**Plug-in motor starter unit for a motor control centre**

**Who needs it**
- Plant electricians whose cabinets feed many motors. A faulty starter must be swapped while its neighbours run.

**What it must do**
- Isolate, switch and protect one motor: 480 V, three phases, 60 Hz, 5.6 kW, 11 A running, 66 A stalled.
- Clear a 14 kA fault.
- Ride through a 10 s start; trip on a stalled motor within 30 s from cold. Air of 0 to 50 °C must not shift the trip point.
- Supply 120 V control power, with 100 VA to spare for remote devices. Start, stop, reset and a running light work with the door shut.
- Unless it is off, neither the door opens nor the unit comes out. It can't be switched on with the door open, or show OFF with a welded contact.
- Lock at OFF with a 6 mm padlock shackle.
- Field wires come off in groups that can't be swapped.

**What it fits**
- Bay: 457 mm high, 410 mm wide at the front; a shelf guide ridge 40 mm wide.
- Three vertical bus channels, 70 mm apart. They squeeze contacts that taper from 16 to 7 mm, with tips 68 mm behind the unit's rear face.
- A bare steel wall 182.5 mm from the middle channel, for earthing, ending 30 mm behind the door's face; an open wireway on the other side.
- Rear face to door face: 178 mm. Nothing more than 40 mm in front of the door.

**Limits**
- One person lifts it: 20 kg at most.
- The door comes with the unit and opens 100° or more.
- Phases outside the devices: 25.4 mm apart through air, 50.8 mm over surfaces (UL 845).
- Other units of the range share its mounting panel.

**Making it**
- 3,000 a year. We are a switchgear maker and build our own switching devices.
- Large sheets get no dedicated dies. Wiring is done by hand, so it must be reachable.

## Design

**What the bay leaves me**

The bay fixes the height, the bus fixes the rear and the door line fixes the depth. Four loads matter: 11 A for years, 66 A for seconds, 14 kA for milliseconds, and a hand on the handle.

First, the layout. In one column the breaker (160 mm), the starter (180) and the transformer (95) take 435 mm, which is the whole plate, before the fuse block or a single wire. So they stand side by side: breaker next to the hinge, starter in the middle, transformer above, fuses and terminals toward the wireway. The plate is 356 x 435 mm in 2 mm steel, with spare holes for the range's other devices. Another millimetre on plate, floor and door would add about 3 kg (0.39 m² x 1 mm x 7.85), too much against a 20 kg lift.

The plate is punched on the turret press and the other large sheets are cut by laser; all are bent on the brake, so none needs a die of its own. The floor is spot welded to the plate, and its folded V rides on the shelf's ridge. Top and sides stay largely open, because the cabinet encloses them and the heat needs a way out.

**Reaching the bus**

A solid copper bar would carry the current but couldn't give when the channel squeezes it. I use two folded leaves of CuCr1Zr strip, back to back, 1 mm thick and 13 high. They spread from about 7 mm at the nose to 16. Their section is 2 x 1 x 13 = 26 mm². The wire's lug sits on the foot of one leaf, 13 mm², where 15 A is 1.2 A/mm². A two-part moulded block lets each stab float and keeps the phases apart with ribs at its seam. For earth, a bent clip of the same alloy, 30 x 0.8 mm, wipes the cabinet's wall. Two pawls near the top, turned with a screwdriver, hold the unit in the bay.

**Breaker, contactor, relay**

For isolation and faults I weigh a fused switch against a breaker. One blown fuse leaves the motor on two phases; a breaker opens all three poles and needs no spares, so I take the breaker, at 15 A. The arms' crossbar swings 24° and leaves 15.6 mm between the nearest edges of the tips. Ten steel plates a pole split the arc, and the gas leaves upward, away from the door. A trip coil answers short circuits, and a bimetal beside a nichrome hairpin answers lasting overcurrent. The hairpin carries the current and the bimetal none; its two legs lie in series, each of 6.5 x 3 = 19.5 mm².

Daily switching belongs to a contactor. Its bridges break each pole twice, 4 mm at a time; the 6 mm stroke leaves 2 mm of wipe. A fourth pole holds the coil in after START is released.

The overload relay has three bimetals, each heated by a 14 milliohm hairpin: 11² x 0.014 = 1.7 W. Hot air would bend them too and shift the trip point. A fourth, unheated bimetal on their common slide bends back by the same amount. An electronic relay would do this as well, but it needs a circuit board and a supply for it.

The housings near arcs and heaters are BMC, compression moulded, because a thermoplastic would soften there. Small parts needed in numbers, such as links, tags and arc plates (90,000 a year), are stamped. Most single steel parts are cut by laser.

**One handle and its interlocks**

A handle on the door would leave with the door and say nothing about the breaker behind it. Mine stays on the breaker. Plate, fibre sheet, breaker and operator tower add up to 2 + 0.8 + 94 + 83 = 179.8 mm, so the tower just passes through the door's 79 mm hole.

The handle turns 90°. A cam pin on a radius of 27.9 mm drives a slider through 39.4 mm, and the slider throws the breaker's toggle. The same slider works the first two of three locks:

- A rod rises 8 mm into a catch on the door.
- A bolt rises 14 mm toward the shelf above. It is fully out at about 33°. The contacts close at 70° and part at 38° on the way back, so the bolt stays out while they are shut.
- With the door open, a sprung plunger rises in front of the cam and bars ON.

A separate lever withdraws the door rod for authorised work. If a contact welds, fingers on the breaker's yoke land on its crossbar and stop the handle about 25° short of OFF. To lock out, a steel hasp in the grip is pushed 7 mm, 6.5 of it into a pocket that it finds at OFF alone. The steel then takes the torque, and the padlock only keeps it there.

**Control power and field wires**

The transformer gives 1.25 A at 120 V, or 150 VA. Coil and lamp take 0.15 A, 18 VA, which leaves 132. Field wires go to three pull-apart blocks of three ways, except the motor's earth, which has a screw on the earth bar. Each plug has coding pins and one screw.

I buy push buttons, lamp, door latches, fuses, fasteners, ring terminals and wire.

**Building it**

The plate is welded, studded and painted first. The stab block goes on the rear, then the fibre guard and the breaker on the front, and the three line leads are led through the window into its lugs. Starter, transformer, fuses, earth bar and terminals follow. The plate is wired while its top and both sides are open; only then do the operator, side frames, pawls and top rail close it in. The door is wired on its own bench and hung last, on the unit's frame, so the whole unit can be tested before it ships.

**Check against the brief**

- Height 457: met. The door ends at 450 and the raised bolt at 454.
- Width 410: met, 400 from the side screws' heads to the door's edge, and 404 as the door swings. Side wall: met, with 2.1 mm beyond the hinge screws, or 1.1 when the unit has used up the guide's play on that side.
- Bus pitch, contact taper and reach, depth of 178: met as drawn, with 70, 16 to 7, 68 and 165 + 13 mm.
- Guide ridge: to be tried on a shelf. The plate's notch and the floor's V are both 42 mm wide, 1 mm more than the ridge on each side; at 40 they would have no play.
- In front of the door, 40: met, 34 to the hasp's end.
- Mass 20 kg: to be weighed. A tally of the pieces gives 17.6 kg with wire, which passes.
- Door 100°: met, 124°.
- Spacing: to be measured. I expect 27 mm through air and 53 over surfaces at the stab block's seam.
- 14 kA: to be tested.
- Start and stall: to be tested. I expect 21 s at 66 A from cold, between the 10 and 30 asked. Straight after a run the bimetals have 0.5 of their 1.7 mm left, about 6 s; I must ask the buyer whether a pause before a restart will do.
- Trip point from 0 to 50 °C: to be tested. Only the relay is compensated; the breaker's own bimetal trips at a lower current in hot air: at 50 °C about 18 x √(32/42) = 15.7 A, above the relay's 13.
- Spare control power: met in steady running, 132 VA against 100; the voltage while the coil pulls in has to be worked out. Door controls: met; the reset needs 6.5 mm of its 8 mm stroke.
- Door and withdrawal interlocks: to be tested in a cabinet, welded contact included. The bolt needs an edge of the shelf above to catch on, which the buyer has yet to confirm. The yoke's fingers land on posts 19 mm high. Posts of 17 would stop the handle at 13°, where the slider has moved 4.9 mm; the rod must first cross a 2 mm gap, so it would hold the door by only 2.9 mm. At 25° the slider has moved 10.2 mm: the rod is fully up and holds by 6, and the bolt ends at 450, so that edge must hang lower. Sound contacts part earlier on the way back, at 38°.
- Padlock: met, through a 7.5 mm hole. It takes one lock; a crew needs a multiple hasp.
- Field wires: met for the motor's phases and the control wires, by plugs and coding pins. Missed for the motor's earth, which comes off singly. The motor's block needs a fourth way for it, which makes first and parts last; that costs two moulds of its own, for base and plug. Its longer blade and socket, its coding and its wire to the earth bar have to be worked out.
- Shared panel: met, by the plate's spare holes.
- Swap beside running neighbours: to be tried on a live bus; at OFF the stabs carry no current.
- Motor of 11 A: the power path is rated at 15 A; its warming is to be tested.
- No dedicated dies for large sheets, wiring within reach: met, by turret, laser and brake, and by wiring the plate before its sides go on.

One more weak spot stays open: the relay's heaters. A 14 kA fault beyond them that warms the breaker's hairpins by 450 K would melt these, of 7.5 mm²: 450 x (19.5 / 7.5)² = 3,000 K. The breaker must let less through, or the buyer agree to change them after a fault. Two others I don't accept untested. The breaker's braids flex close to their welds, because there is no room to hold them. The trip force depends on a greased latch, so each breaker is set on test. The latch must also let go with its grease dried out, and the braids outlast the endurance test of UL 489, or either could end in a fire.

The model that follows doesn't have the motor block's fourth way. Its release waits for that, and for every test, measurement, sum and answer still open above.

design.py (build123d, millimetres) builds the pieces and their assembly, and ends with product, the parts list, where each made piece names the folder of its shop programs. Its other words: bodies: what moves as one, the first standing still; joins: how the copies of a body hold; joints: a tree, each at 0 in the pose drawn; flexible: thin and springy; stops: copies that meet at the end of a range; loops: pins that close a linkage; followers: pushed along until they touch; springs: their two ends; cables: drawn only; order: each copy with the way it comes from, and how far; show: about six seconds of the product at work; set: formed after fitting; along: threaded on before the wire is fixed; part_of: the larger machine; in_place: wound, tied or threaded where it sits; yearly: how many are made in a year; spec: the ratings, loads, sizes and flows of such a product; drives: what moves each axis; tools: tool points with their payload; harnesses: wires and cables with their ends, holds and runs, cut to length. Part 1 of 8:

FILE: design.py
"""Plug-in motor starter unit for a motor control centre: 18 inch, Size 1 starter, 15 A breaker.

The back plate's rear face is y = 0, the middle stab x = 0. The devices have their own axes, as seen from the door:
X to the right, Y up, Z out of the plate. A pair of numbers is a span, from and to.
"""

from collections import defaultdict
from itertools import accumulate, pairwise
from math import acos, asin, atan2, copysign, cos, degrees, dist, hypot, radians, sin, tan

from build123d import *


YEARLY = 3000
SHEET, BEND_R = 2, 2  # frame and door
UPRIGHT_T, UPRIGHT_R = 3, 2.5  # side frames
DRAFT, FINE_DRAFT = 1, 0.6
PLAY, TIGHT, EDGE_BREAK = 0.2, 0.03, 0.4
M3_CLOSE, M3_CLEAR, M4_CLEAR, M5_CLEAR, TAPPING_CLEAR, RIVET_HOLE = 3.2, 3.4, 4.5, 5.5, 4, 2.1
M4_HEAD_CLOSE, M4_HEAD_CLEAR = 8.6, 9
M3, M4, M5, M6 = 3, 4, 5, 6  # tapped holes
TAP_DRILLS = {3: 2.5, 4: 3.3, 5: 4.2, 6: 5}
PILOT = {2.2: 1.8, 2.9: 2.4, 3.5: 2.9}  # at the mouth, for tapping screws in mouldings
INSERT_D, INSERT_L, INSERT_WAIST, INSERT_WELL = {M3: (4.2, 3.7), M4: (5, 4.6)}, 6, 2, 0.5  # over knurl and waist; the knurl is drawn plain
CLINCH_HOLES, CLINCH_BODIES, CLINCH_Z = {M4: 5.4, M5: 6.4}, {M4: 7.9, M5: 8.7}, (-0.9, 2)  # self-clinching nuts

# Back plate
PLATE_X, PLATE_H, FLANGE = (-184, 172), 435, 16
WINDOW_X, WINDOW_Z = (72, 165.8), (248.5, 271)
SQUARE, SQUARES = 9.5, [(x, z) for x in (62.5, 151.5) for z in (297, 393.5)]
GUIDE_W, GUIDE_H = 42, 17  # the V that rides on the shelf's rail, which is 40 wide
ROW_PITCH, ROW_COUNT = 50.8, 8
PAIR_X, PAIR_Z, PAIR_D = -157, (34.7, 71.2), 6.5
EDGE_ROW_X, EDGE_ROW_Z, EDGE_ROW_D = -177, 45, 3.7
SPARE_HOLES = {  # diameter: {z: x of each hole}; they take the other devices of the range
    10: {21: [110]},
    8.5: {418.5: [-134]},
    4.5: {407.5: [-87, 5.5], 375.5: [-80.5, -63.5], 374.5: [-103.5, -86, -33.5, -16, 36, 53.5, 105.5, 123], 340: [-104.5],
          330: [27, 52.5, 78, 103.5, 129], 313.5: [-68, 2, 71.5, 141], 296: [-86.5, -63], 295.5: [-15.5, 54]},
    3.9: {368: [-47, 5.5], 360: [-45.5, 5.5], 349.5: [-116.5, -42.5, -14.5, 58.5, 86.5, 160], 296: [-46.5], 199.5: [5],
        189: [163], 162: [-88, -18], 137: [-88, -18], 121.5: [-91.5, 5]},
    3.7: {251.5: [-133], 199: [-123.5], 188: [-133], 186.5: [-91], 168.5: [-133], 121.5: [-123.5], 93: [-166.5],
          89.5: [-106.5, -75, -58, -40.5, -32.5], 86.5: [-133], 65: [-133], 63.5: [-166.5], 58: [-107, 136.5], 50: [-113.5],
          37: [163.5], 30: [163.5], 26.5: [-109], 18: [-115], 10.5: [-109]},
}
SUNK_HOLES, SUNK_D, SINK_D = [(123.5, 295.5), (119, 275.5), (98, 153.5)], 4.2, 7
TOP_FLANGE_X = (-179.5, 167.5)

# Floor pan, side frames, top rail
FRAME_D = 165
FLOOR_X = (PLATE_X[0] - SHEET, PLATE_X[1] - SHEET)
FLOOR_LIP, FLOOR_TAB_H, FLOOR_TAB_Y = 18, 24, 18
FLOOR_HOLE, FLOOR_HOLE_D = (-165, 120), 10
FLOOR_SLOT_X, FLOOR_SLOT_Y = (-176, -156), (72, 79)
SIDE_X, SIDE_Y = FLOOR_X[0] - UPRIGHT_T, 64
POST_X, POST_Y = FLOOR_X[1] + UPRIGHT_T, 105
SIDE_STRAP_X, POST_STRAP_X = (-181.5, -146), (132, 167)
STRAP_RIVETS, STRAP_RIVET_D = [(-153, 9.5), (139, 9.5)], 4
STRAP_HOLES = [(73, 9), (122, 4.5)]  # y and diameter
SIDE_SCREWS = [(73, 11), (143, 11), (153, 420)]  # y, z: two in the floor, one in the rail
POST_SCREWS = [(125, 11), (153, 11), (153, 420)]
SIDE_WINDOW_Y, SIDE_WINDOW_Z = (87, 104), (20, 52)
WIREWAY_Y, WIREWAY_Z, WIREWAY_R = (82, 138), (72, 368), 10  # the way to the terminal blocks
SIDE_SPARE_HOLES = [(78, 424), (78, 398), (112, 424), (112, 402)]
KEEPER_Y, KEEPER_H = (149, 160.5), 38  # windows for the door latches
RAIL_Y, RAIL_Z, RAIL_TAB_Y, RAIL_ACCESS_D = 135, 407, 144, 12

# Terminal bracket
BRACKET_Z, BRACKET_Y, BRACKET_X = (73, 411), 20, -162
BRACKET_SCREWS = [(-9, 83), (-9, 401)]  # y, z

# Latch pawls
LATCHES = [(-116, 420), (145, 420)]
PAWL_EYE_D, PAWL_W, PAWL_L, PAWL_RISE, PAWL_BLEND = 17, 15.5, 27, 2.4, (9, 14)
LATCH_HEAD_D, LATCH_HEAD_H, LATCH_SLOT, LATCH_SLOT_END = 16, 5, (1.5, 2.5), 4
LATCH_D, LATCH_NECK, LATCH_THREAD, LATCH_FLATS, LATCH_TIP, LATCH_CHAMFER = 8, 7.9, 6, 5, 18, 0.7
LATCH_SPACER_D, LATCH_SPACER_L, WAVE_GAP = 18, 4, 0.8

# Stab block: its origin is on the seam
STAB_PITCH, SEAM_Z = 70, 44
PHASES = (-STAB_PITCH, 0, STAB_PITCH)
BLOCK_W, BLOCK_D, BLOCK_R = 206, 32, 4
BASE_H, CAP_H, HOOD_H, CAP_EDGE_R = 22, 16, 30, 2
BLOCK_RECESS_W, BLOCK_RECESS, BLOCK_WALL = 28, 2.5, 3
HOOD_W, HOOD_SLOPE_Y, HOOD_TOE, HOOD_RECESS = 64.5, (-5, -20), 4.5, 0.8
WIRE_POCKET_X, WIRE_POCKET_Y, WIRE_POCKET_R = (10.5, 30), -21, (10, 5)
LUG_ROOM_X, LUG_ROOM_Y = (7, 27.5), -25
SCREW_POCKET_W, SCREW_POCKET_Y, SCREW_POCKET_R, CAP_SCREW_Y, CAP_SCREW_SEAT = 14, -13, 6, -7.5, 13
CAP_SCREW_HOLE, CAP_PILOT_L = 4.2, 13
CAP_RIB_W, CAP_RIB_Y, CAP_RIB_H, CAP_NOTCH_Y = 3.2, (-31.5, -9), (20, 26), -8
SEAM_RIB_W, SEAM_RIB_Y, SEAM_RIB_H = 4, (-22, -2.5), 3
EJECTOR_MARKS, EJECTOR_D, EJECTOR_DEPTH = [(-90, -25), (-62, -17), (0, -20), (62, -17), (90, -25)], 4.5, 0.4
STAB_SLOT_W, STAB_MOUTH_D, STAB_MOUTH_L = 5.6, 11, 12
STAB_NECK_W, STAB_NECK_Y = 3.4, -19.5
BLOCK_SCREWS, BLOCK_BORE_D, BLOCK_SEAT = [(-35, 35), (35, 35)], 10, 24

# Stabs: two folded leaves of age-hardened strip, back to back
STAB_T, STAB_R = 1, 0.8
STAB_Z, STAB_H, STAB_REACH = 35, 13, 68
STAB_FOOT_Y, STAB_FOOT_L, STAB_LUG_X, STAB_LUG_LEAN, STAB_RIVET_Y = -14, 24, 18, 8, -23
STAB_FLARE, STAB_FLARE_Y = 7.5, -35
LUG_PALM_W, LUG_PALM_T, LUG_BARREL, LUG_TUBE_D = 10, 2, (10, 19), 7

# Window guard, line leads
GUARD_T, GUARD_R, GUARD_FLAP = 0.8, 1, (-11, 240)
LEAD_D, MARKER_D, MARKER_L = 5.4, 6.8, 10
LEAD_LOOP = [(0.7, -16.5, 17), (0, 0, 10.5)]  # corners over the breaker's lug: share of the way aside, y and z
LEADS = [  # from the stab block to the window, left to right
    [(-49, -10.5, 56), (-46.5, -11, 65), (-33, -15, 84), (-8.5, -17, 104), (21, -19, 125), (49, -21, 145), (72, -23, 162.5), (93.5, -23, 194),
     (97, -24, 221), (94, -20, 242), (89.5, -14, 250), (83.5, -5, 257.5), (76.5, 9, 267)],
    [(20.5, -10.5, 60), (22, -10.5, 71), (40.5, -13, 104.5), (59, -15, 130), (77.5, -16, 156), (103, -19, 193), (118.5, -22, 227),
     (121.5, -20, 245), (119.5, -8, 258.5), (117, 1, 264)],
    [(90.5, -10.5, 61), (92, -12, 101), (93, -13, 111.5), (97.5, -17, 148), (103.5, -19, 172), (111.5, -20, 191), (126.5, -21, 221.5),
     (135.5, -19, 244), (143, -8, 260), (146.5, 1, 265.5)],
]
MARKERS = [(0, 0), (0, 9), (1, 0), (1, 8), (2, 1), (2, 8)]  # lead, and the point that the marker follows
SLEEVE_POINTS, SLEEVE_GAP, SLEEVE_L = (11, 9, 9), 1, 15  # the point that each lead's sleeve follows
TIE_AT, TIE_D, TIE_SPAN, TIE_DEPTH, TIE_TILT = (102.5, -21, 192.5), 1.8, 27, 15, 12
KNOT_X, TIE_ENDS, TIE_END_L = -6, (38, 256), 20

BREAKER_AT = (119.3, 181)
BREAKER_W, BREAKER_L = 97, 160
POLE_PITCH = 35
POLES = (-POLE_PITCH, 0, POLE_PITCH)
BREAKER_FLOOR, BREAKER_SEAM, BREAKER_STEP, BREAKER_FACE, BREAKER_ROOF = 8, 52, 64, 94, 3
CHAMBER_W, CHAMBER_L, COVER_CHAMBER_L = 20, 117, 108
BAY_W, BAY_Y = 34, (-28, 27.5)  # room of the mechanism
BAY_BARRIER_Y, BAY_BARRIER_Z = (21, 24), 17
SEAL_D, SEAL_T, SEALED_SEAT = 6.5, 2.1, 4.5
CHUTE_W, CHUTE_Y, CHUTE_PLAY, JOURNAL_PLAY = 22, (30, 53), 0.6, 0.15
LUG_Y, LUG_Z, LUG_POCKET_W, LUG_SCREW_SEAT = 70, 27, 15, 21
LUG_POCKET_END, WIRE_MOUTH_W, WIRE_MOUTH_Z = 77.2, 7.6, (31.5, 40)
LUG_W, LUG_H, LUG_BORE, LUG_BORE_Z = 13, 19, 7, 9.5
LUG_SET_SCREW, FERRULE_L, FERRULE_MOUTH = 10, 12, 7.5
FERRULES = {"Line ferrule": (4.9, 4.5), "Load ferrule": (3.9, 3.5)}  # DIN 46228: outside, inside
CREEP_GROOVES, CREEP_GROOVE_W, CREEP_GROOVE_Y, CREEP_GROOVE_H = (-21, -14, 14, 21), 3, 68, 38
WALL_CORE_W, WALL_CORES = 6, {(31, 55): 46, (-55, -31): 22}  # between the poles: span of Y, and depth from behind
COVER_CORES, COVER_CORE_H = [(31, 54), (-54, -46), (-35.5, -31)], 30
VENT_W, VENT_PITCH, VENT_Y, BAFFLE_Y = 2.5, 5.5, 60, (60.5, 63)
SILL_W, SILL_Y, SILL_H = 18, 62, 4  # under the vents: the line shield's edge lies in their lee
BREAKER_HOLES, BREAKER_SCREW_SEAT = [(x, y) for y in (-62, 62) for x in (-17.5, 17.5)], 49
BREAKER_SCREWS = BREAKER_HOLES[1:3]
COVER_SCREWS, COVER_SCREW_SEAT = [(x, y) for x in (-17.5, 17.5) for y in (-73, 73)], 59
COVER_HEAD_D, KEY_WAY_D, DRIVER_WAY_D = 7.5, 8, 9.6
COVER_PILOT_L, SHIELD_PILOT_L, CASE_PILOT_L = 11, 10, 9
SHIELD_SCREWS, LINE_SHIELD_Y, LINE_SHIELD_L = [(-43.5, 73), (43.5, 73)], (59.2, 106), 61
SHIELD_FLAP_Y, SHIELD_OUTER_FLAP = (68, 104), 22
LOAD_SHIELD_Y, LOAD_SHIELD_T, LOAD_SHIELD_SCREWS = (-BREAKER_L / 2, -60), 1.5, [(x, -y) for x, y in SHIELD_SCREWS]
STRAP_T, STRAP_W, STRAP_END, STRAP_RISER = 2, 10, 76, 55
LINE_STRAP_Y, LOAD_NECK_Y, LOAD_LAP_Z, STRAP_GROOVE = 29, 57, (30, 39), 1.5
TIP_D, TIP_H, TIP_CROWN, FIXED_TIP_Y, WIPE, ARM_LIFT = 7, 1.5, 0.2, 34, 3, 10
ARC_PLATE_T, ARC_PLATE_L, ARC_PLATE_Z, ARC_PITCH, ARC_COUNT = 1.2, 18, 13, 2.8, 10
ARC_NOTCH, CHEEK_T, ARC_BARRIER_T = [(-6.5, -1), (-5.5, 8), (0, 13.5), (5.5, 8), (6.5, -1)], 1, 1.5
ARC_TAB_W, ARC_TAB_Y, ARC_STAKE = 10, 9, (11, 0.4)

# Breaker mechanism: points are (Y, Z) in the breaker
CROSSBAR_AT, CROSSBAR_D, CROSSBAR_L, CROSSBAR_OPEN = (-12, 20), 12, 80, 24
COLLAR_D, COLLAR_X = 15, (14.2, 16.3)
BLOCKER_X, BLOCKER_Y, BLOCKER_H = (11.5, 16.1), (-8, -2.5), 19  # posts on the crossbar, under the yoke's fingers
ARM_PIN = (15, 8)  # from the crossbar's axis, contacts closed
SADDLE_W, SADDLE_Y, SADDLE_Z, ARM_SEAT = 7.6, (3.5, 21), (-3, 12), 4.5
ARM_T, ARM_TAIL_Z, ARM_TAIL_H, ARM_SPRING_SEAT, ARM_SPRING_BORE = 3, 12, 4, 2, 5.6
ARM_TAIL_Y, ARM_BELLY_Y, ARM_BACK_Y, ARM_HEAD_H, ARM_NIB, ARM_RELIEF = (-4, 5, 10), (12, 34), (23, 38), 6, (2, 1.5), 0.8
PIN_D, PIN_HOLE, KNEE_PIN_L, MECH_PIN_L, LINK_PIN_L = 3, 3.1, 23, 32, 14  # all pivots, hooks and the latch are greased with molybdenum disulphide
PIVOT_HEAD, PIVOT_GRIP, PIVOT_L = (5, 1), SADDLE_W + PLAY, 9.7
LINK_L, LINK_W, LINK_T, PAST_CENTRE = 18, 8, 2, 1
KICKER_DROP, KICKER_L = 7, 8
CRADLE_AT, CRADLE_PIN, CRADLE_T, CRADLE_W, CRADLE_R = (22, 61), (3, 64), 3, 9, 2
NOSE_Y, NOSE_H, NOSE_LAND, NOSE_RAMP, KICKER_LOBE_D = (-19, -22, -12), 5.6, 1, 1.5, 8
YOKE_AT, YOKE_W, YOKE_BRIDGE, THROW = (0, 46), 9, 40, 21
ANCHOR_R, ANCHOR_LEAD = 29.5, 9  # the springs pass the links' centre with the handle at 70 degrees toward ON, and at 38 toward OFF
YOKE_LEG, YOKE_FINGER = [(3.5, -7), (9.5, 26), (9.5, 32), (4.5, 36)], [(-4.5, 10), (-22.5, 0.5), (-22.5, -3.6)]
STUD_D, STUD_L, STUD_STAKE = 4, 2.4, (4.4, 0.5)
MECH_T, MECH_W, MECH_SCREWS = 1.5, 28, [(0, -10), (0, 10)]
MECH_CHEEK = [(-16, 8), (16, 8), (16, 47), (26, 55), (26, 66), (14, 66), (-12, 58), (-12, 40), (-2, 30), (-2, 13), (-16, 13)]
CRADLE_SPACER = (5, 3.2, 10.7)  # outside, inside, length
TOGGLE_R, TOGGLE_HEAD, TOGGLE_NECK, TOGGLE_W, TOGGLE_PILOT = 55, 10, 7, 12, (2.3, 9.5)
SHIELD_R, SHIELD_ARC, SHIELD_W, TOGGLE_FOOT = (42, 44.4), (45, 124), 18, 14
TOGGLE_SPRING_X, HOOK_GROOVE_D, HOOK_GROOVE_W = 9.2, 2.2, 1.2
TRIP_AT, TRIP_D, TRIP_L = (-40, 38), 8, 88
PADDLE_W, PADDLE_T, PADDLE_L, TRIP_POST_L, TRIP_RIVET = 12, 3, 25, 12, 10
TRIP_TAB_X, TRIP_TAB_W, TRIP_TAB_L, TRIP_SPRING_Y, TRIP_SPRING_SEAT, TRIP_SPRING_BORE = -18, 5, 12, -49, 26.5, 5.2
TAB_ROOM_W, TAB_ROOM_L, TAB_ROOM_Z = 7, 13.5, 33.5
LATCH_H, LATCH_WINDOW_W, LATCH_WINDOW, LATCH_BITE, LATCH_RIVET = 29, 5, (12.2, 17), 1.2, 7
CLAPPER_W, CLAPPER_L = 12, 26
TRIP_CORE_D, TRIP_CORE_Y, TRIP_CORE_Z, TRIP_SPIGOT, TRIP_STAKE, RESIDUAL_GAP = 8, (-36, -24), 21, 4, (5.5, 0.8), 0.2
TRIP_YOKE_W, TRIP_YOKE_H, TRIP_YOKE_SCREW = 14, 18, -31
TRIP_COIL_D, TRIP_COIL_L = 18, 10.5
BRAID_D, BRAID_L, BRAID_TAIL_Y, BRAID_CREST = 2.3, 50, 3.5, (6, -24, 53)  # two of 3 mm2; where they are welded to the arm; a loop's top, beside the cradle
BRAID_LEANS = (10, 15)  # away from the cradle: on the arm, on the coil
COIL_END_D, COIL_END_LEAN, COIL_END_X = 2.5, 10, (7.8, 8.3, 7.3)  # the trip coil's own wire: at the coil, beside the armature, on the heater
BIMETAL_T, BIMETAL_W, BIMETAL_Y, BIMETAL_Z = 1.2, 10, -46, (11.5, 77)
BIMETAL_TIP_W, BIMETAL_TAPER_Z, BIMETAL_JOGGLE, BIMETAL_JOGGLE_Z = 7, (28, 42), 0.8, (65, 68.5)
HAIRPIN_T, HAIRPIN_W, HAIRPIN_SLIT, HAIRPIN_CROWN, HAIRPIN_FOOT_Z = 3, 16, 3, 8, 20  # the bimetal's heater
HAIRPIN_Y = BIMETAL_Y - BIMETAL_T - BIMETAL_JOGGLE
CALIBRATION_Z, CALIBRATION_L, CALIBRATION_GAP, CALIBRATION_WAY_D = 15.5, 8, 0.4, 2.5

# Rotary operator: its origin is on the axle, at the breaker's face
HANDLE_TURN, RELATCH_TURN = 90, 10  # from OFF to ON, and back past OFF to relatch a tripped breaker
CASE_W, CASE_H, CASE_WALL, CASE_R, CASE_EDGE_R = 97, 25, 3, 5, 1.5
TOWER_D, TOWER_H, BEARING_D, TOWER_RIB, TOWER_RIB_H = 77, 83, 18, 3, 36
TICK_R, TICK_W, TICK_DEPTH = (31, 35.5), 1.5, 0.5  # the RESET, OFF, TRIPPED and ON marks
LEVER_FIN_T, LEVER_FIN_H = 5, 46
CASE_SCREWS, CASE_BOSS_D, CASE_SCREW_HOLE = [(x, y) for x in (-20, 20) for y in (-42, 42)], 9, 4.6
AXLE_D, AXLE_PLAY, AXLE_FLATS, AXLE_GRIP, AXLE_THREAD, AXLE_DRILL = 10, 0.1, 7, 12, 11, 14.5
CAM_Z, CAM_T, CAM_R, CAM_LOBE_R, CAM_LOBE = 18, 3, 34, 40, (-35, 58)
CAM_PIN_D, CAM_PIN_L, CAM_PIN_ANGLE, CAM_PIN_COLLAR, CAM_PIN_STAKE = 5, 16, 225, (11, 2), (7, 1)
SLIDER_Z, SLIDER_T, SLIDER_L, SLIDER_X, SLIDER_H, SLIDER_NOTCH = 3.5, 2, 28, (-43, 15), 13, (10, 4.5)
ROD_X, ROD_Z, ROD_D, ROD_TRAVEL, ROD_TIP = 10, 12, 5, 8, 52
GUIDE_ROD = (100, CASE_W)  # from the head to the tip, and to the clip
BOLT_X, BOLT_D, BOLT_HOLE, BOLT_TRAVEL, BOLT_LEAD_IN = -37, 5, 5.4, 14, 1  # locks the unit in its bay unless it is OFF
BOLT_FOOT, BOLT_PROUD = 3, 2  # at OFF: under its lower clip, and over the top strap
HEAD_D, HEAD_H, GROOVE_D, GROOVE_W, CLIP_T = 10, 2.5, 4, 0.75, 0.7
PIVOT_GROOVE_D, PIVOT_GROOVE_W, PIVOT_CLIP_T = 2.3, 0.65, 0.6
E_CLIPS = {"E-clip": (GROOVE_D, CLIP_T, 9, 3.3), "Pivot clip": (PIVOT_GROOVE_D, PIVOT_CLIP_T, 6, 1.9)}  # DIN 6799: groove, thickness, outside, mouth
SENSOR_R, SENSOR_ANGLE, SENSOR_BOSS, SENSOR_BOSS_D, SENSOR_TRAVEL = 43, -45, 45, 12, 6.5
GRIP_X, GRIP_W, GRIP_H, GRIP_WALL, GRIP_EDGE_R, POINTER_W = (-38, 30), 12, 24, 3, 1.5, 8
HUB_D, HUB_H, HUB_BOSS_D, HUB_RIB = 28, 15, 15, 2.4
PADLOCK_X, PADLOCK_Z, PADLOCK_D = -27, 10, 7.5
HASP_T, HASP_W, HASP_TRAVEL, HASP_LIFT, HASP_PLAY = 4, 15, 7, 0.3, 0.5
HASP_EAR_X, HASP_EAR_Z, HASP_PIN_D, HASP_PIN_L = (PADLOCK_X + HASP_W / 2, -15.2), (15.5, 19.5), 2, 10
HASP_PIN_AT = (sum(HASP_EAR_X) / 2, HASP_EAR_Z[1] + HASP_PIN_D / 2)
RESET_LUG_X, ON_LUG_Y, STOP_LUG_H, STOP_LUG_T = (-31, -21), (21, 31), 6, 5
RELEASE_AT, RELEASE_TIP, RELEASE_W = (-44, 40), (-56, 77), 7

STARTER_AT = (-7.3, 186.5)
STARTER_SCREWS = [(0, 82), (-25, -82), (25, -82)]
STARTER_W, STARTER_L, STARTER_RISE, STARTER_DECK_L = 84, 180, 12, 146
CONTACTOR_Y, OVERLOAD_Y = 33, -35
WAYS = (-30, -10, 10, 30)  # three main poles, then the holding or trip contact
MAIN_WAYS, CONTROL_WAY, WAY_W = WAYS[:3], WAYS[3], 17
HOUSING_L, HOUSING_H, HOUSING_WALL, HOUSING_R = 72, 58, 3, (4, 1.5)
HOUSING_SCREWS = [(-30, -24), (30, 24)]
EARS, EAR_D, EAR_H, EAR_HOLE, EAR_PILOT_L = [(-46, 0), (46, 0)], 10, 16, 4.8, 12
COIL_SCREWS, COIL_LOBE_D, COIL_LOBE_H = [(48, -20), (48, 20)], 12, 10  # A2, A1
COIL_STRIP_W, COIL_STRIP_X, COIL_STRIP_DROP = 8, -12, 13.5
HOUSING_VENTS, HOUSING_RIBS, HOUSING_RIB = (-24, -18, -12, 12, 18, 24), (-20, 0, 20), (3, 5)
NEST_W, NEST_L, PAD_T, PAD_R, PAD_SQUEEZE = 60, 22, 1.2, 6, 0.2
MAGNET_W, MAGNET_H, MAGNET_STACK, MAGNET_BACK, MAGNET_WINDOW = 48, 26, 16, 8, (7, 16)
ARMATURE_H, ARMATURE_EAR_W, ARMATURE_EAR_H, STROKE, CONTACT_GAP = 16, 54, 4, 6, 4
ARMATURE_FLOAT, REMANENCE_GAP = 0.3, 0.2
BOW_L, BOW_W, BOW_T, BOW_H, BOW_R = 28, 15.6, 0.3, 2, 10  # the leaf spring behind the armature
RING_X, RING_T, RING_DEPTH, RING_STAKE = 18, 1.5, 2.5, (0.4, 0.7)
COIL_W, COIL_L, COIL_H, COIL_WALL, JACKET_T = 31.4, 34, 25, 1.4, 2
COIL_TAGS, COIL_LEAD_Z = [(11, -13.5), (11, 13.5)], 20
TAG_T, TAG_W, TAG_H, TAG_STEM, TAG_EYE = 0.8, 5, 9, (2.6, 3.8, 4), (2.5, 6)  # stem: neck, foot and length; eye: diameter and height
TAG_POST, TAG_SLOT = (6.5, 4, 5), 1  # the eye is drawn out to take two wires
CARRIER_W, CARRIER_T, CARRIER_BAR, CARRIER_HOOK = 76, 10, 7, 3
POST_W, POST_HEAD, FLAG_W, FLAG_H, FLAG_WINDOW = 13, 3, 6, 9, 7.5
RETURN_X, RETURN_SEAT, RETURN_LEDGE, RETURN_PEG_D, RETURN_PEG_L = 34, 26, 4.5, 5.4, (8, 3)
DECK_T, DECK_H, DECK_LEG_W, HOOD_L, LID_T = 10, 37, 12, 53, 3
STRAP_PILOT_L, STRAP_EAR = 8.3, 4.5
CONTACT_Y, CONTACT_TIP_Y, CONTACT_SCREW_Y, TERMINAL_Y = (9.5, 36), 13, 21.5, 31.5
BRIDGE_W, BRIDGE_L, PEG_D, PEG_L = 8, 34, 3, (4.5, 1.5)
SKIRT_T, SKIRT_VENT = 2.2, 6
QUENCHER_T, QUENCHER_W, QUENCHER_L, QUENCHER_H, QUENCHER_Y = 1.2, 15, 11, 13, 21.5
QUENCHER_TAB, QUENCHER_SEAT = (6, 4), (11, 7, 7)  # the tab's width and length; the block that takes it

# Overload relay
RELAY_Y, RELAY_ROOF, RELAY_BARRIER = (-33, 24), 10, 10
RELAY_H = HOUSING_H + DECK_T + STRAP_T
RELAY_SCREWS, RELAY_SCREW_HOLE, RELAY_BOSS_D, RELAY_PILOT_L = [(-20, 16), (20, -25)], 3.9, 11, 10
HEATER_X, HEATER_W, HEATER_T, HEATER_SLIT, HEATER_DEPTH = -2.75, 5, 1.5, 1.8, 41
HEATER_CRANK, HEATER_GAPS = (12.5, 16), (0.4, 1.8)  # depths of the crank's two bends; air to the cold bimetal at the crank and at the end
HEATER_PAD, HEATER_NECK_X, HEATER_SCREW_Y, HEATER_SLOT_W, HEATER_SLOT_L = 9, -0.2, 11.5, 4.5, 15
RELAY_STRAP_Y, RELAY_FIX_Y, RELAY_TERMINAL_Y = 7, 19.5, -28
RELAY_INSERTS = (HEATER_SCREW_Y, -HEATER_SCREW_Y, RELAY_TERMINAL_Y)
BLADE_X, BLADE_T, BLADE_W, BLADE_Z, BLADE_HEAD_W, BLADE_SHOULDER = -7, 0.8, 8, (16, 70), 11, 67
SLIDE_Z, SLIDE_T, SLIDE_W, SLIDE_X, SLIDE_TRAVEL, SLIDE_BITE = 18, 3, 14, (WAYS[0] + BLADE_X + BLADE_T / 2, 29.5), 3.6, 1.1
SLIDE_TANG, SLIDE_STOP, SLIDE_SPRING_Y, SLIDE_SPRING_L, SLIDE_SEAT_W = 3, 3, -7, 10, 5.8
SLIDE_NECK_X, SLIDE_ARM_X, SLIDE_ARM_Y, SLIDE_RIVETS = 22.8, (26.2, 34.4), (-29.2, -13), [(31.2, y) for y in (-26.6, -22.6)]
COMPENSATOR_T, COMPENSATOR_W, COMPENSATOR_Y, COMPENSATOR_HEAD_Y = 0.4, 12.5, (-20, 7), (-3.2, 3.2)  # its free length, and where its head rises
LEAF_X, LEAF_T, LEAF_W, LEAF_Z, LEAF_TIP_Z, TRIP_POST_T = 30, 0.4, 6, 27.5, 36, 1.5
LEAF_TAIL_Y, LEAF_TAIL_Z = (-LEAF_W / 2, 0), 16.5
TRIP_POST_X = LEAF_X - 2 * TIP_H
TRIP_TERMINALS, FOOT_POCKET, FOOT_RIB_X, FOOT_RIB_W, FOOT_RIB_H = [(34, 0), (34, -16)], 6.3, (-2, 5), 2, 4
PLUNGER_AT, PLUNGER_W, PLUNGER_Z, PLUNGER_PUSH, PLUNGER_RISE = (27.5, 11), 7, (14, 82), 1, 4
TOE_W, RAMP_ANGLE, RAMP_GAP, PLUNGER_GUIDE_T, PLUNGER_PEG_D, PLUNGER_STOP_H = 3, 30, 1, 1.8, 3.8, 4
RAMP_Y, NUT_DRIVER_D = (0.6, 8.5), 10.5
WIRE_NOTCH_W, WIRE_NOTCH_SINK = 6, 1  # in the outer barrier
ADJUSTER_L, ADJUSTER_Z, ADJUSTER_RIB_X, ADJUSTER_RIB_W, ADJUSTER_RANGE = 12, 21, 33, 8, 0.5  # sets the toe's bite, and the trip current by 14% either way
HEATER_GUARD_L, HEATER_GUARD_T, HEATER_GUARD_SCREWS, HEATER_BOSS_D, KEEPER_RIB = 34, 2, [(-44.5, 8), (24, -8)], 7.5, (2, 10)

TRANSFORMER_AT = (-32.5, 335.5)
TRANSFORMER_SCREWS = [(x, y) for x in (-38, 38) for y in (-39.5, 39.5)]
CORE_W, CORE_STACK, CORE_Z, FOOT_TOE, FOOT_RELIEF = 96, 40, 6, 8, 3
CORE_LEG = CORE_W / 6
CORE_BOLTS = [(x, CORE_Z + z) for x in (-40, 40) for z in (8, 72)]
BOBBIN_W, BOBBIN_L, BOBBIN_WALL, BOBBIN_R, BOBBIN_PLAY, WRAP_T = 63, 72, 2, 10, 0.2, 0.5
BOBBIN_H = 3 * CORE_LEG - PLAY
WINDING_MARGIN = 5  # under the flanges' rims: 5.5 through air and 7 over the surface to the core, 12 from winding to winding
TRANSFORMER_TAGS = [(x, -32) for x in (-19, -7, 7, 19)]  # H1, H2, X2, X1
WINDING_H = (BOBBIN_H - 3 * BOBBIN_WALL) / 2
BELL_W, BELL_Z, BELL_DEPTH, BELL_WALL, BELL_FLANGE_Z = 69, (19, 88), 19, 2, 8
BELL_VENTS, BELL_VENT_Z, BELL_WIRE_D = 7, (28, 64), 7.5

FUSES_AT, FUSE_SCREWS = (-100.5, 193.2), [(-9.5, 6.2), (9.5, -6.2)]
FUSE_WAYS = (-22, 0, 22)
FUSE_D, FUSE_L, FUSE_CAP, FUSE_Z = 10.3, 38, 10, 8.5
FUSE_BASE, FUSE_FLOOR, FUSE_BARRIER, FUSE_SEAT, FUSE_STOPS, FUSE_STOP_Z = 70, 16, 31, 4, 39.5, 27.5  # the earthed screws lie deep in wells
FUSE_RIB, FUSE_BARRIER_Y, FUSE_CORE_X, FUSE_CORE_Y, FUSE_CORE_H = 2.6, 12, (17, 30.5), (13.5, 31.5), 6.5  # it is cored out from behind
FUSE_CLIP_Y, FUSE_TERMINAL_Y, SPRING_STRIP, SPRING_STRIP_R = (10, 18), 28, 0.6, 1.2
FUSE_CLIP_SCREW_Y, FUSE_CLIP_HOLE, FUSE_PILOT_L = sum(FUSE_CLIP_Y) / 2, 2.4, 7
FUSE_CLIP, FUSE_NECK_W, FUSE_PALM_W = [(4, 0.3), (4, 4.6), (5.6, 8.5), (4, 12.4), (5.8, 15)], 4.8, 9

# Pull-apart terminal blocks
TERMINALS_AT = [(-161, 130 + ROW_PITCH * k) for k in (0, 3, 4)]  # motor; 1, 2, 3; X2 and two spare
TERMINAL_WAYS, TERMINAL_SCREWS = (-16.5, 0, 16.5), [(8, -8.25), (8, 8.25)]
TERMINAL_X, TERMINAL_L, TERMINAL_H, TERMINAL_SEAT, TERMINAL_BARRIER = (-17, 24), 50.4, 14, 6, 10
TERMINAL_CORE_X, PLUG_CORE_X, TERMINAL_CORE_W, TERMINAL_WALL, TERMINAL_END_WALL = (-14.5, 1), (-2.5, 13.5), 3, 3, 2
PLUG_X, PLUG_H, PLUG_BARRIER_X, STRIP_W, STRIP_SINK = (-5, TERMINAL_X[1]), 10, 16, 8, 0.8
PLUG_L = TERMINAL_L - 2 * (TERMINAL_END_WALL + PLAY)
PLUG_SCREW, PLUG_SCREW_SEAT, PLUG_SCREW_ROOM, PLUG_SCREW_PITCH, PLUG_PULL = (20, 8.25), 4.5, 6.6, 0.5, 20
CODES, CODE_HOLE, CODE_NOSE = [(20, y) for y in (-18, -9, 0)], (3, 6), (2.5, 5.5)  # places of the coding pins; diameters and lengths
CODE_PRESS, UNIT_SCREW_X, FIELD_SCREW_X = 0.09, -11, 9
SOCKET = [(-16, 0.3), (-3, 0.3), (-3, -10), (1.5, -10), (-1.5, -2.4), (0.6, -0.2)]
SOCKET_WELL_X, SOCKET_WELL_Z = (-5, 2.8), 2.6
PLUG_BLADE_X, PLUG_BLADE_T, PLUG_BLADE_L, PLUG_BLADE_EAR = -2.7, 1.5, 16.5, 5

EARTH_AT, EARTH_SCREWS, EARTH_TERMINALS = (-128, 34), [(-4.3, 9.4), (4.3, -9.4)], [(-7, 34), (7, 34)]
EARTH_W, EARTH_Y, EARTH_RISER, EARTH_RISE = 30, (-17, 42), 21, 12
CONTROL_EARTH = (-56, 122.5)
GROUND_CLIP_SCREWS, GROUND_CLIP_W, GROUND_CLIP_T = [(116, 100), (116, 116)], 30, 0.8
GROUND_CLIP = [(0, 7), (0, -7), (11.5, -48), (5.5, -63)]

DOOR_X, DOOR_Z, DOOR_DEPTH = (SIDE_X, 207), (1, 450), 13
DOOR_FACE = FRAME_D + DOOR_DEPTH
HINGE_X, HINGE_Z, HINGE_PIN, HINGE_PIN_L, KNUCKLE_R = 194, (100, 314), 8, 80, 4.1
FRAME_LEAF_T, FRAME_LEAF_H, DOOR_LEAF_T, DOOR_LEAF_H = 3.4, 80, 4, 50  # the frame leaf is 10 gauge
HINGE_Y = DOOR_FACE - SHEET - DOOR_LEAF_T - KNUCKLE_R
HINGE_FOOT_Y, HINGE_SCREW_Y, HINGE_SCREW_Z, DOOR_LEAF_L = 128, 140, (-70, -40, -10), 36
DOOR_LATCHES, DOOR_LATCH_D, TONGUE_L, TONGUE_W = [(-165, 48), (-165, 385)], 16, 27, 14
TONGUE_Z, TONGUE_T, TONGUE_SQUARE = -18, 3, 6
PILOTS, PILOT_HOLE = [(-5, 345), (-60, 345), (-115, 345)], 30.5  # RUN lamp, START, STOP
PILOT_BORE, PILOT_DEPTH, BUTTON_TRAVEL = 26, 50, 4
PILOT_TERMINALS, PILOT_POST, PILOT_THREAD = [(0, -13), (0, 13)], (9, 4), 8
CATCH_T, CATCH_W, CATCH_FOOT, CATCH_GAP, CATCH_HOLE, CATCH_END, RELEASE_SLOT_W = 3, 22, 22, 2, 7, 9, 5
RESET_HOLE, RESET_BEZEL_D, RESET_BEZEL_H, RESET_BARREL, RESET_CUP = 22.3, 30, 13, 14, 8
RESET_BUTTON_D, RESET_BUTTON_Z, RESET_ROD_D, RESET_GAP = 17, (8, 17.5), 5, 5.5
RESET_THREAD, RESET_PITCH, RESET_RELIEF, RESET_CHAMFER = 22, 1.5, (19.8, 2), 2
RESET_CUP_D, RESET_CROWN, RESET_SKIRT = 10, 3, 1.8

DOOR_STUD, DOOR_STUD_L = (85, 40), 10

# Wiring. The wire is stranded MTW, UL 1015: 600 V, 105 C; colours to NFPA 79
LINE_WIRE, POWER_WIRE, TAP_WIRE, PRIMARY_WIRE = [f"AWG{size} 600 V black" for size in (8, 10, 14, 16)]
CONTROL_WIRE, RETURN_WIRE, EARTH_WIRE = "AWG16 600 V red", "AWG16 600 V white", "AWG14 600 V green"
DOOR_WIRE, DOOR_RETURN_WIRE, BOND_WIRE = "AWG16 flex 600 V red", "AWG16 flex 600 V white", "AWG12 flex 600 V green"
BRAID_WIRE, LEAD_OUT_WIRE = "bare copper rope 3 mm2 of 0.05 strands, highly flexible", "AWG22 PTFE yellow"  # inside the devices
LEAD_OUT_GAP, LEAD_OUT_SHARE = 1.4, 0.7  # from its axis to the bobbin; it leaves the winding that much of the way out to its tag
RATED_AMPS, LAMP_AMPS = 15, 0.01
POWER_BARREL, CONTROL_BARREL, CRIMP_T, CRIMP_BARREL, CRIMP_WALL = 3.6, 2.3, 0.8, (6, 14), 0.8  # DIN 46234: bores for 2.5 to 6 and 1 to 2.5 mm2
HOLD_LEAN, COIL_LEAN = 40, 30  # two ring terminals lean away from the reset plunger and its rod
POWER_BEND, CONTROL_BEND, OUTER_BEND = 14, 10.5, 15  # the room that a square bend takes, and one that goes round another
P_CLIPS, P_CLIP_W, P_CLIP_T, P_CLIP_BEND, P_CLIP_HOLE, P_CLIP_LEG = (4, 6, 8, 10), 10, 1.2, 1, 4.4, 8  # the leg reaches from the bundle to the stud
CLIP_STUD_L, CLIP_STUD_FLANGE, PLAIN_WASHER, LOCK_NUT_H = 12, (5.5, 1), (9, 4.3, 0.8), 5  # ISO 13918 PT, ISO 7089, ISO 10511

# The ways that the wires are laid in, and the places of their clips
LOW_WAY_Z, HIGH_WAY_Z, LOAD_WAY_X, LOAD_CLIP_Z = 84, 281, 51, (130, 245)
MOTOR_DROP_X, MOTOR_CLIP_X, MOTOR_WAY_X = -48, -70, -119
TRUNK_X, TRUNK_CLIP_Z, BELL_WAY_Z, BELL_JOIN_Y, EARTH_JOIN_Z = -57.5, 244, 284, 42, 162
TAP_WAY_Z, BLOCK_WAY_Z, SIDE_WAY_Z, SIDE_JOIN_Y, FUSE_WAY_Z, FUSE_WAY_CLIP_X = 271, 260, 170, 38, 136, -86
DOOR_COMB_X, RISER_CLIP_AT, RAIL_WAY_Y, RAIL_CLIP_X = -114, (-97, 395), 133, (-82, 50)  # the rail's middle stays free for a hand
RAIL_CLIP_TURNS = (0, 25)  # the last clip points the loop past the hinge frame's edge
DOOR_LOOP_AT, DOOR_LOOP_L, DOOR_LOOP_DROP, DOOR_WAY_Z, DOOR_CLIP_X = (140, 355), 280, 55, 388, (48, -32)
BOND_WAY_Z, BOND_CLIP_X, BOND_FLOOR_AT, BOND_LOOP_AT, BOND_LOOP_L, BOND_LOOP_LEG = 50, (-50, 70), (90, 105), (140, 62), 225, (32, 45)

# Coil springs, drawn as tubes without their hooks: wire, outside diameter, active coils, free length
SPRINGS = {
    "Arm spring": (0.6, 5, 7, 13.5),
    "Toggle spring": (1, 6, 16, 18.5),
    "Trip spring": (0.4, 4.5, 8, 14),
    "Interlock spring": (0.4, 6.3, 11, 25),
    "Bolt spring": (0.4, 6.8, 16, 50),
    "Hasp spring": (0.4, 4, 8, 15.5),
    "Bridge spring": (0.6, 5.5, 7, 13),
    "Return spring": (0.5, 6.8, 12, 32.5),
    "Plunger spring": (0.4, 5.5, 11, 29),
    "Slide spring": (0.3, 5, 7, 16),
    "Reset spring": (0.6, 9, 6, 24),
}

WINDINGS = {  # turns, wire, amperes, volts
    "Trip coil": (8, 2.4, 15, None),  # it draws the latch at 220 to 280 A
    "Contactor coil": (1500, 0.25, 0.14, 120),
    "Primary winding": (1080, 0.355, 0.33, 480),
    "Secondary winding": (285, 0.71, 1.25, 127),
}
CRIMPS = {
    "Power crimp": (M4, POWER_BARREL),
    "Control crimp": (M4, CONTROL_BARREL),
    "Trip crimp": (M3, CONTROL_BARREL),
    "Earth crimp": (M5, CONTROL_BARREL),
    "Bond crimp": (M5, POWER_BARREL),
}
CONICAL_WASHERS = {M3: (7, 3.2, 0.6), M4: (9, 4.3, 1), M5: (11, 5.3, 1.2)}  # DIN 6796, pressed flat: outside, inside, thickness
RIVETS = {  # diameter and grip
    "Stab rivet": (2, 2 * STAB_T),
    "Trip rivet": (2, PADDLE_T + MECH_T),
    "Slide rivet": (2, SLIDE_T + COMPENSATOR_T),
}


def turned(point, angle, about=(0, 0)):
    """A point turned anticlockwise about another."""
    u, v, a = point[0] - about[0], point[1] - about[1], radians(angle)
    return about[0] + u * cos(a) - v * sin(a), about[1] + u * sin(a) + v * cos(a)


def polar(radius, angle, centre=(0, 0)):
    return turned((centre[0] + radius, centre[1]), angle, centre)


def bearing(start, end):
    return degrees(atan2(end[1] - start[1], end[0] - start[0]))


def elbow(start, first, end, second):
    """Where a link of length first from start meets one of length second from end, clockwise of the line between them."""
    span = dist(start, end)
    return polar(first, bearing(start, end) - degrees(acos((first**2 + span**2 - second**2) / (2 * first * span))), start)


def lean(handle):
    """The toggle's lean toward OFF at that turn of the handle."""
    return degrees(asin(sin(radians(THROW)) * sin(radians(HANDLE_TURN / 2 - handle)) / sin(radians(HANDLE_TURN / 2))))


def anchor(handle):
    return polar(ANCHOR_R, 90 + lean(handle) - ANCHOR_LEAD, YOKE_AT)


def pressed(handle):
    """The unlatched breaker at that turn of the handle: the yoke's pin lies on the cradle's ramp, and the contacts stay open."""
    reach = dist(CRADLE_AT, ANCHOR_OFF) * sin(radians(bearing(CRADLE_AT, ANCHOR_OFF) - CRADLE_RAMP))
    cradle = CRADLE_RAMP + degrees(asin(reach / dist(CRADLE_AT, anchor(handle)))) - bearing(CRADLE_AT, anchor(handle))
    pin = turned(CRADLE_PIN, -cradle, CRADLE_AT)
    return {"cradle": cradle, "upper links": bearing(pin, elbow(pin, LINK_L, ARM_PIN_OFF, LINK_L)) - bearing(CRADLE_PIN, KNEE_OFF) + cradle}


# The breaker's linkage, worked out from the sizes above
ARM_PIN_OFF = polar(hypot(*ARM_PIN), bearing((0, 0), ARM_PIN) + CROSSBAR_OPEN, CROSSBAR_AT)
KNEE_OFF = elbow(CRADLE_PIN, LINK_L, ARM_PIN_OFF, LINK_L)
KNEE_ON = polar(LINK_L, PAST_CENTRE - 90, CRADLE_PIN)
# Closed, the upper links lie on the cradle's kicker pin, which takes them with it as the cradle escapes.
BESIDE_KNEE, KICKER_AT = [polar((LINK_W + PIN_D) / 2, PAST_CENTRE, polar(drop, PAST_CENTRE - 90, CRADLE_PIN)) for drop in (LINK_L, KICKER_DROP)]
KNEE_TRIPPED = elbow(CRADLE_AT, dist(CRADLE_AT, KNEE_ON), ARM_PIN_OFF, LINK_L)
LINK_SWING = bearing(CRADLE_PIN, KNEE_ON) - bearing(CRADLE_PIN, KNEE_OFF)
CRADLE_SWING = bearing(CRADLE_AT, KNEE_ON) - bearing(CRADLE_AT, KNEE_TRIPPED)
ANCHOR_OFF = anchor(0)
CRADLE_RAMP = bearing(turned(anchor(HANDLE_TURN / 2), CRADLE_SWING, CRADLE_AT), ANCHOR_OFF)
RELATCHED = pressed(-RELATCH_TURN)  # the nose dips 2.4 under the latch's edge
STOP_PIN_AT = turned(BESIDE_KNEE, -RELATCHED["cradle"], CRADLE_AT)
TOGGLE_WAY, SADDLE_WAY = [(0, *polar(1, -angle)) for angle in (THROW, CROSSBAR_OPEN)]
ARM_BACK = turned(STOP_PIN_AT, -CROSSBAR_OPEN, CROSSBAR_AT)[1] - CROSSBAR_AT[1] - PIN_D / 2  # open, it lies on the stop pin
ARM_TIP = (FIXED_TIP_Y - CROSSBAR_AT[0], BREAKER_FLOOR + STRAP_T + 2 * TIP_H - WIPE - CROSSBAR_AT[1])
LUG_FLOOR = LUG_BORE_Z - LUG_BORE / 2
CHUTE_H = BREAKER_SEAM - BREAKER_FLOOR - PLAY / 2
SEALED_SCREWS = MECH_SCREWS + [(x, TRIP_YOKE_SCREW) for x in POLES]
TRIP_CORE_L = TRIP_CORE_Y[1] - TRIP_CORE_Y[0] - RESIDUAL_GAP
CORE_EDGE = (TRIP_CORE_Y[0], TRIP_CORE_Z - TRIP_CORE_D / 2)
TRIP_SWING = 90 + bearing(TRIP_AT, CORE_EDGE) - degrees(asin(MECH_T / dist(TRIP_AT, CORE_EDGE)))

# The operator's strokes
SLIDER_TRAVEL = 2 * TOGGLE_R * sin(radians(THROW))
CAM_PIN_R = SLIDER_TRAVEL / 2 / sin(radians(HANDLE_TURN / 2))
CAM_PIN_RELATCH = polar(CAM_PIN_R, CAM_PIN_ANGLE + RELATCH_TURN)
OVERTRAVEL = -CAM_PIN_RELATCH[1] - SLIDER_TRAVEL / 2
CAM_PIN_AT, SENSOR_AT = polar(CAM_PIN_R, CAM_PIN_ANGLE), polar(SENSOR_R, SENSOR_ANGLE)
ROD_WALL = CASE_W / 2 - ROD_Z * tan(radians(FINE_DRAFT))  # the case's outside, at the rods
ROD_CLIP_Y = -(SLIDER_TRAVEL + SLIDER_L) / 2 - CLIP_T
ROD_HEAD_Y = -ROD_WALL - RELEASE_W - ROD_TRAVEL
INTERLOCK_SPRING_L = ROD_CLIP_Y + ROD_WALL - CASE_WALL
RELEASE_X = -ROD_X + ROD_D / 2 + PLAY
LEVER_FIN_X = (RELEASE_X + SHEET + PLAY, RELEASE_X + SHEET + PLAY + LEVER_FIN_T)
RELEASE_FOOT = (-ROD_WALL - RELEASE_W / 2, ROD_Z)
RELEASE_SWING = 90 + bearing(RELEASE_AT, RELEASE_FOOT) + degrees(asin((RELEASE_AT[0] - RELEASE_FOOT[0] + ROD_TRAVEL) / dist(RELEASE_AT, RELEASE_FOOT)))
OPERATOR_Y = SHEET + GUARD_T + BREAKER_FACE
SENSOR_Z = CASE_H - CASE_WALL - SENSOR_TRAVEL
AXLE_Z = BREAKER_AT[1] + YOKE_AT[0]
AXLE_L = TOWER_H + PLAY + AXLE_GRIP - CAM_Z
BOLT_Y = ROD_CLIP_Y - BOLT_FOOT
BOLT_L = PLATE_H + UPRIGHT_T + BOLT_PROUD - AXLE_Z - BOLT_Y
BOLT_CLIPS = (BOLT_FOOT, ROD_WALL - CASE_WALL - BOLT_TRAVEL - CLIP_T - BOLT_Y)  # the slider draws the first down; the second stops on the case
BOLT_SPRING_L = BOLT_CLIPS[1] - BOLT_FOOT - CLIP_T - SLIDER_L
INTERLOCK_ROD = (ROD_TIP - ROD_HEAD_Y, ROD_CLIP_Y - ROD_HEAD_Y)  # from the head to the tip, and to the clip
DOOR_PLUNGER = (DOOR_FACE - SHEET - OPERATOR_Y - SENSOR_Z, SENSOR_BOSS + INTERLOCK_SPRING_L - SENSOR_Z)

# Heights in the contactor, open
ARMATURE_Z = HOUSING_WALL + MAGNET_H + STROKE
CARRIER_Z = ARMATURE_Z + ARMATURE_H
CONTACT_Z = HOUSING_H + DECK_T
BRIDGE_Z = CONTACT_Z + STRAP_T + 2 * TIP_H + CONTACT_GAP
BRIDGE_SPRING_L = 11
COIL_EYE_Z, COIL_STRIP_Z = HOUSING_WALL + MAGNET_BACK + COIL_H + TAG_POST[2] + TAG_EYE[1], HOUSING_H - TAG_T

LEAF_SWING = degrees(asin((PLUNGER_RISE - RAMP_GAP) * tan(radians(RAMP_ANGLE)) / (RELAY_H - RELAY_ROOF - LEAF_Z)))
RESET_AT = (STARTER_AT[0] - PLUNGER_AT[0], STARTER_AT[1] + OVERLOAD_Y + PLUNGER_AT[1])
RESET_REACH = DOOR_FACE - SHEET - STARTER_RISE - PLUNGER_Z[1] - RESET_GAP
DOOR_EDGE = (DOOR_X[1] - SHEET - HINGE_X, FRAME_D - HINGE_Y)  # open, it meets the back of the frame leaves
DOOR_SWING = 180 + bearing((0, 0), DOOR_EDGE) - degrees(asin((KNUCKLE_R + FRAME_LEAF_T) / hypot(*DOOR_EDGE)))

INSERTS = {  # of each moulding: thread, and the middle of the mouth
    "Contactor housing": [(M4, x, y, COIL_STRIP_Z) for x, y in COIL_SCREWS],
    "Contact deck": [(M4, x, side * TERMINAL_Y, DECK_T) for x in WAYS for side in (1, -1)],
    "Relay case": [(M4, x, y, RELAY_H) for x in MAIN_WAYS for y in RELAY_INSERTS],
    "Fuse base": [(M4, x, end * FUSE_TERMINAL_Y, FUSE_FLOOR) for x in FUSE_WAYS for end in (1, -1)],
    "Terminal base": [*[(M4, UNIT_SCREW_X, y, TERMINAL_H - STRIP_SINK) for y in TERMINAL_WAYS], (M3, *PLUG_SCREW, TERMINAL_H)],
    "Terminal plug": [(M4, FIELD_SCREW_X, y, PLUG_H - STRIP_SINK) for y in TERMINAL_WAYS],
}
FITTED = {  # the springs' lengths as drawn
    "Arm spring": ARM_TAIL_Z - ARM_SPRING_SEAT,
    "Toggle spring": dist(KNEE_OFF, ANCHOR_OFF) - PIN_D,
    "Trip spring": TRIP_AT[1] - PADDLE_T / 2 - TRIP_SPRING_SEAT,
    "Interlock spring": INTERLOCK_SPRING_L,
    "Bolt spring": BOLT_SPRING_L,
    "Hasp spring": HASP_EAR_Z[0] - GRIP_WALL,
    "Bridge spring": BRIDGE_SPRING_L,
    "Return spring": CARRIER_Z - RETURN_SEAT,
    "Plunger spring": PLUNGER_Z[0] - LID_T,
    "Slide spring": SLIDE_SPRING_L,
    "Reset spring": RESET_CUP + RESET_BUTTON_Z[0],
}


# Sketches and features. A sketch lies across the feature's axis: (Y, Z) across X, (X, Z) across Y, (X, Y) across Z.


def mid(size, centre=0):
    """The span of that size about a centre."""
    return centre - size / 2, centre + size / 2


def sided(side, span, centre=0):
    """A span on one side (1 or -1) of a centre."""
    return tuple(sorted(centre + side * end for end in span))


def rect(u, v, r=0):
    with BuildSketch() as sketch:
        with Locations((sum(u) / 2, sum(v) / 2)):
            Rectangle(u[1] - u[0], v[1] - v[0])
        if r:
            fillet(sketch.vertices(), r)
    return sketch.sketch


def outline(points, r=0):
    clockwise = sum((b[0] - a[0]) * (b[1] + a[1]) for a, b in pairwise([*points, points[0]])) > 0
    with BuildSketch() as sketch:
        Polygon(*(points[::-1] if clockwise else points), align=None)
        if r:
            fillet(sketch.vertices(), r)
    return sketch.sketch


def slot(start, end, width):
    with BuildSketch() as sketch:
        with Locations(((start[0] + end[0]) / 2, (start[1] + end[1]) / 2)):
            SlotCenterToCenter(dist(start, end), width, rotation=bearing(start, end))
    return sketch.sketch


def double_d(d, flats):
    with BuildSketch() as sketch:
        Circle(d / 2)
        Rectangle(flats, d, mode=Mode.INTERSECT)
    return sketch.sketch


def strip(path, t=SHEET, r=BEND_R):
    """The section of a bent strip: path runs along its middle from corner to corner, r is the inside radius."""
    headings = [bearing(a, b) for a, b in pairwise(path)]
    with BuildSketch() as sketch:
        with BuildLine():
            for side in (1, -1):
                last = polar(side * t / 2, headings[0] + 90, path[0])
                for corner, (before, after) in zip(path[1:], pairwise(headings)):
                    turn = (after - before + 180) % 360 - 180
                    entry = polar(-(r + t / 2) * tan(radians(abs(turn) / 2)), before, corner)
                    centre = polar(r + t / 2, before + (90 if turn > 0 else -90), entry)
                    start = polar(side * t / 2, before + 90, entry)
                    if dist(last, start) > 1e-6:
                        Line(last, start)
                    last = turned(start, turn, centre)
                    ThreePointArc(start, turned(start, turn / 2, centre), last)
                end = polar(side * t / 2, headings[-1] + 90, path[-1])
                if dist(last, end) > 1e-6:
                    Line(last, end)
            for point, heading in ((path[0], headings[0]), (path[-1], headings[-1])):
                Line(polar(t / 2, heading + 90, point), polar(t / 2, heading - 90, point))
        make_face()
    return sketch.sketch
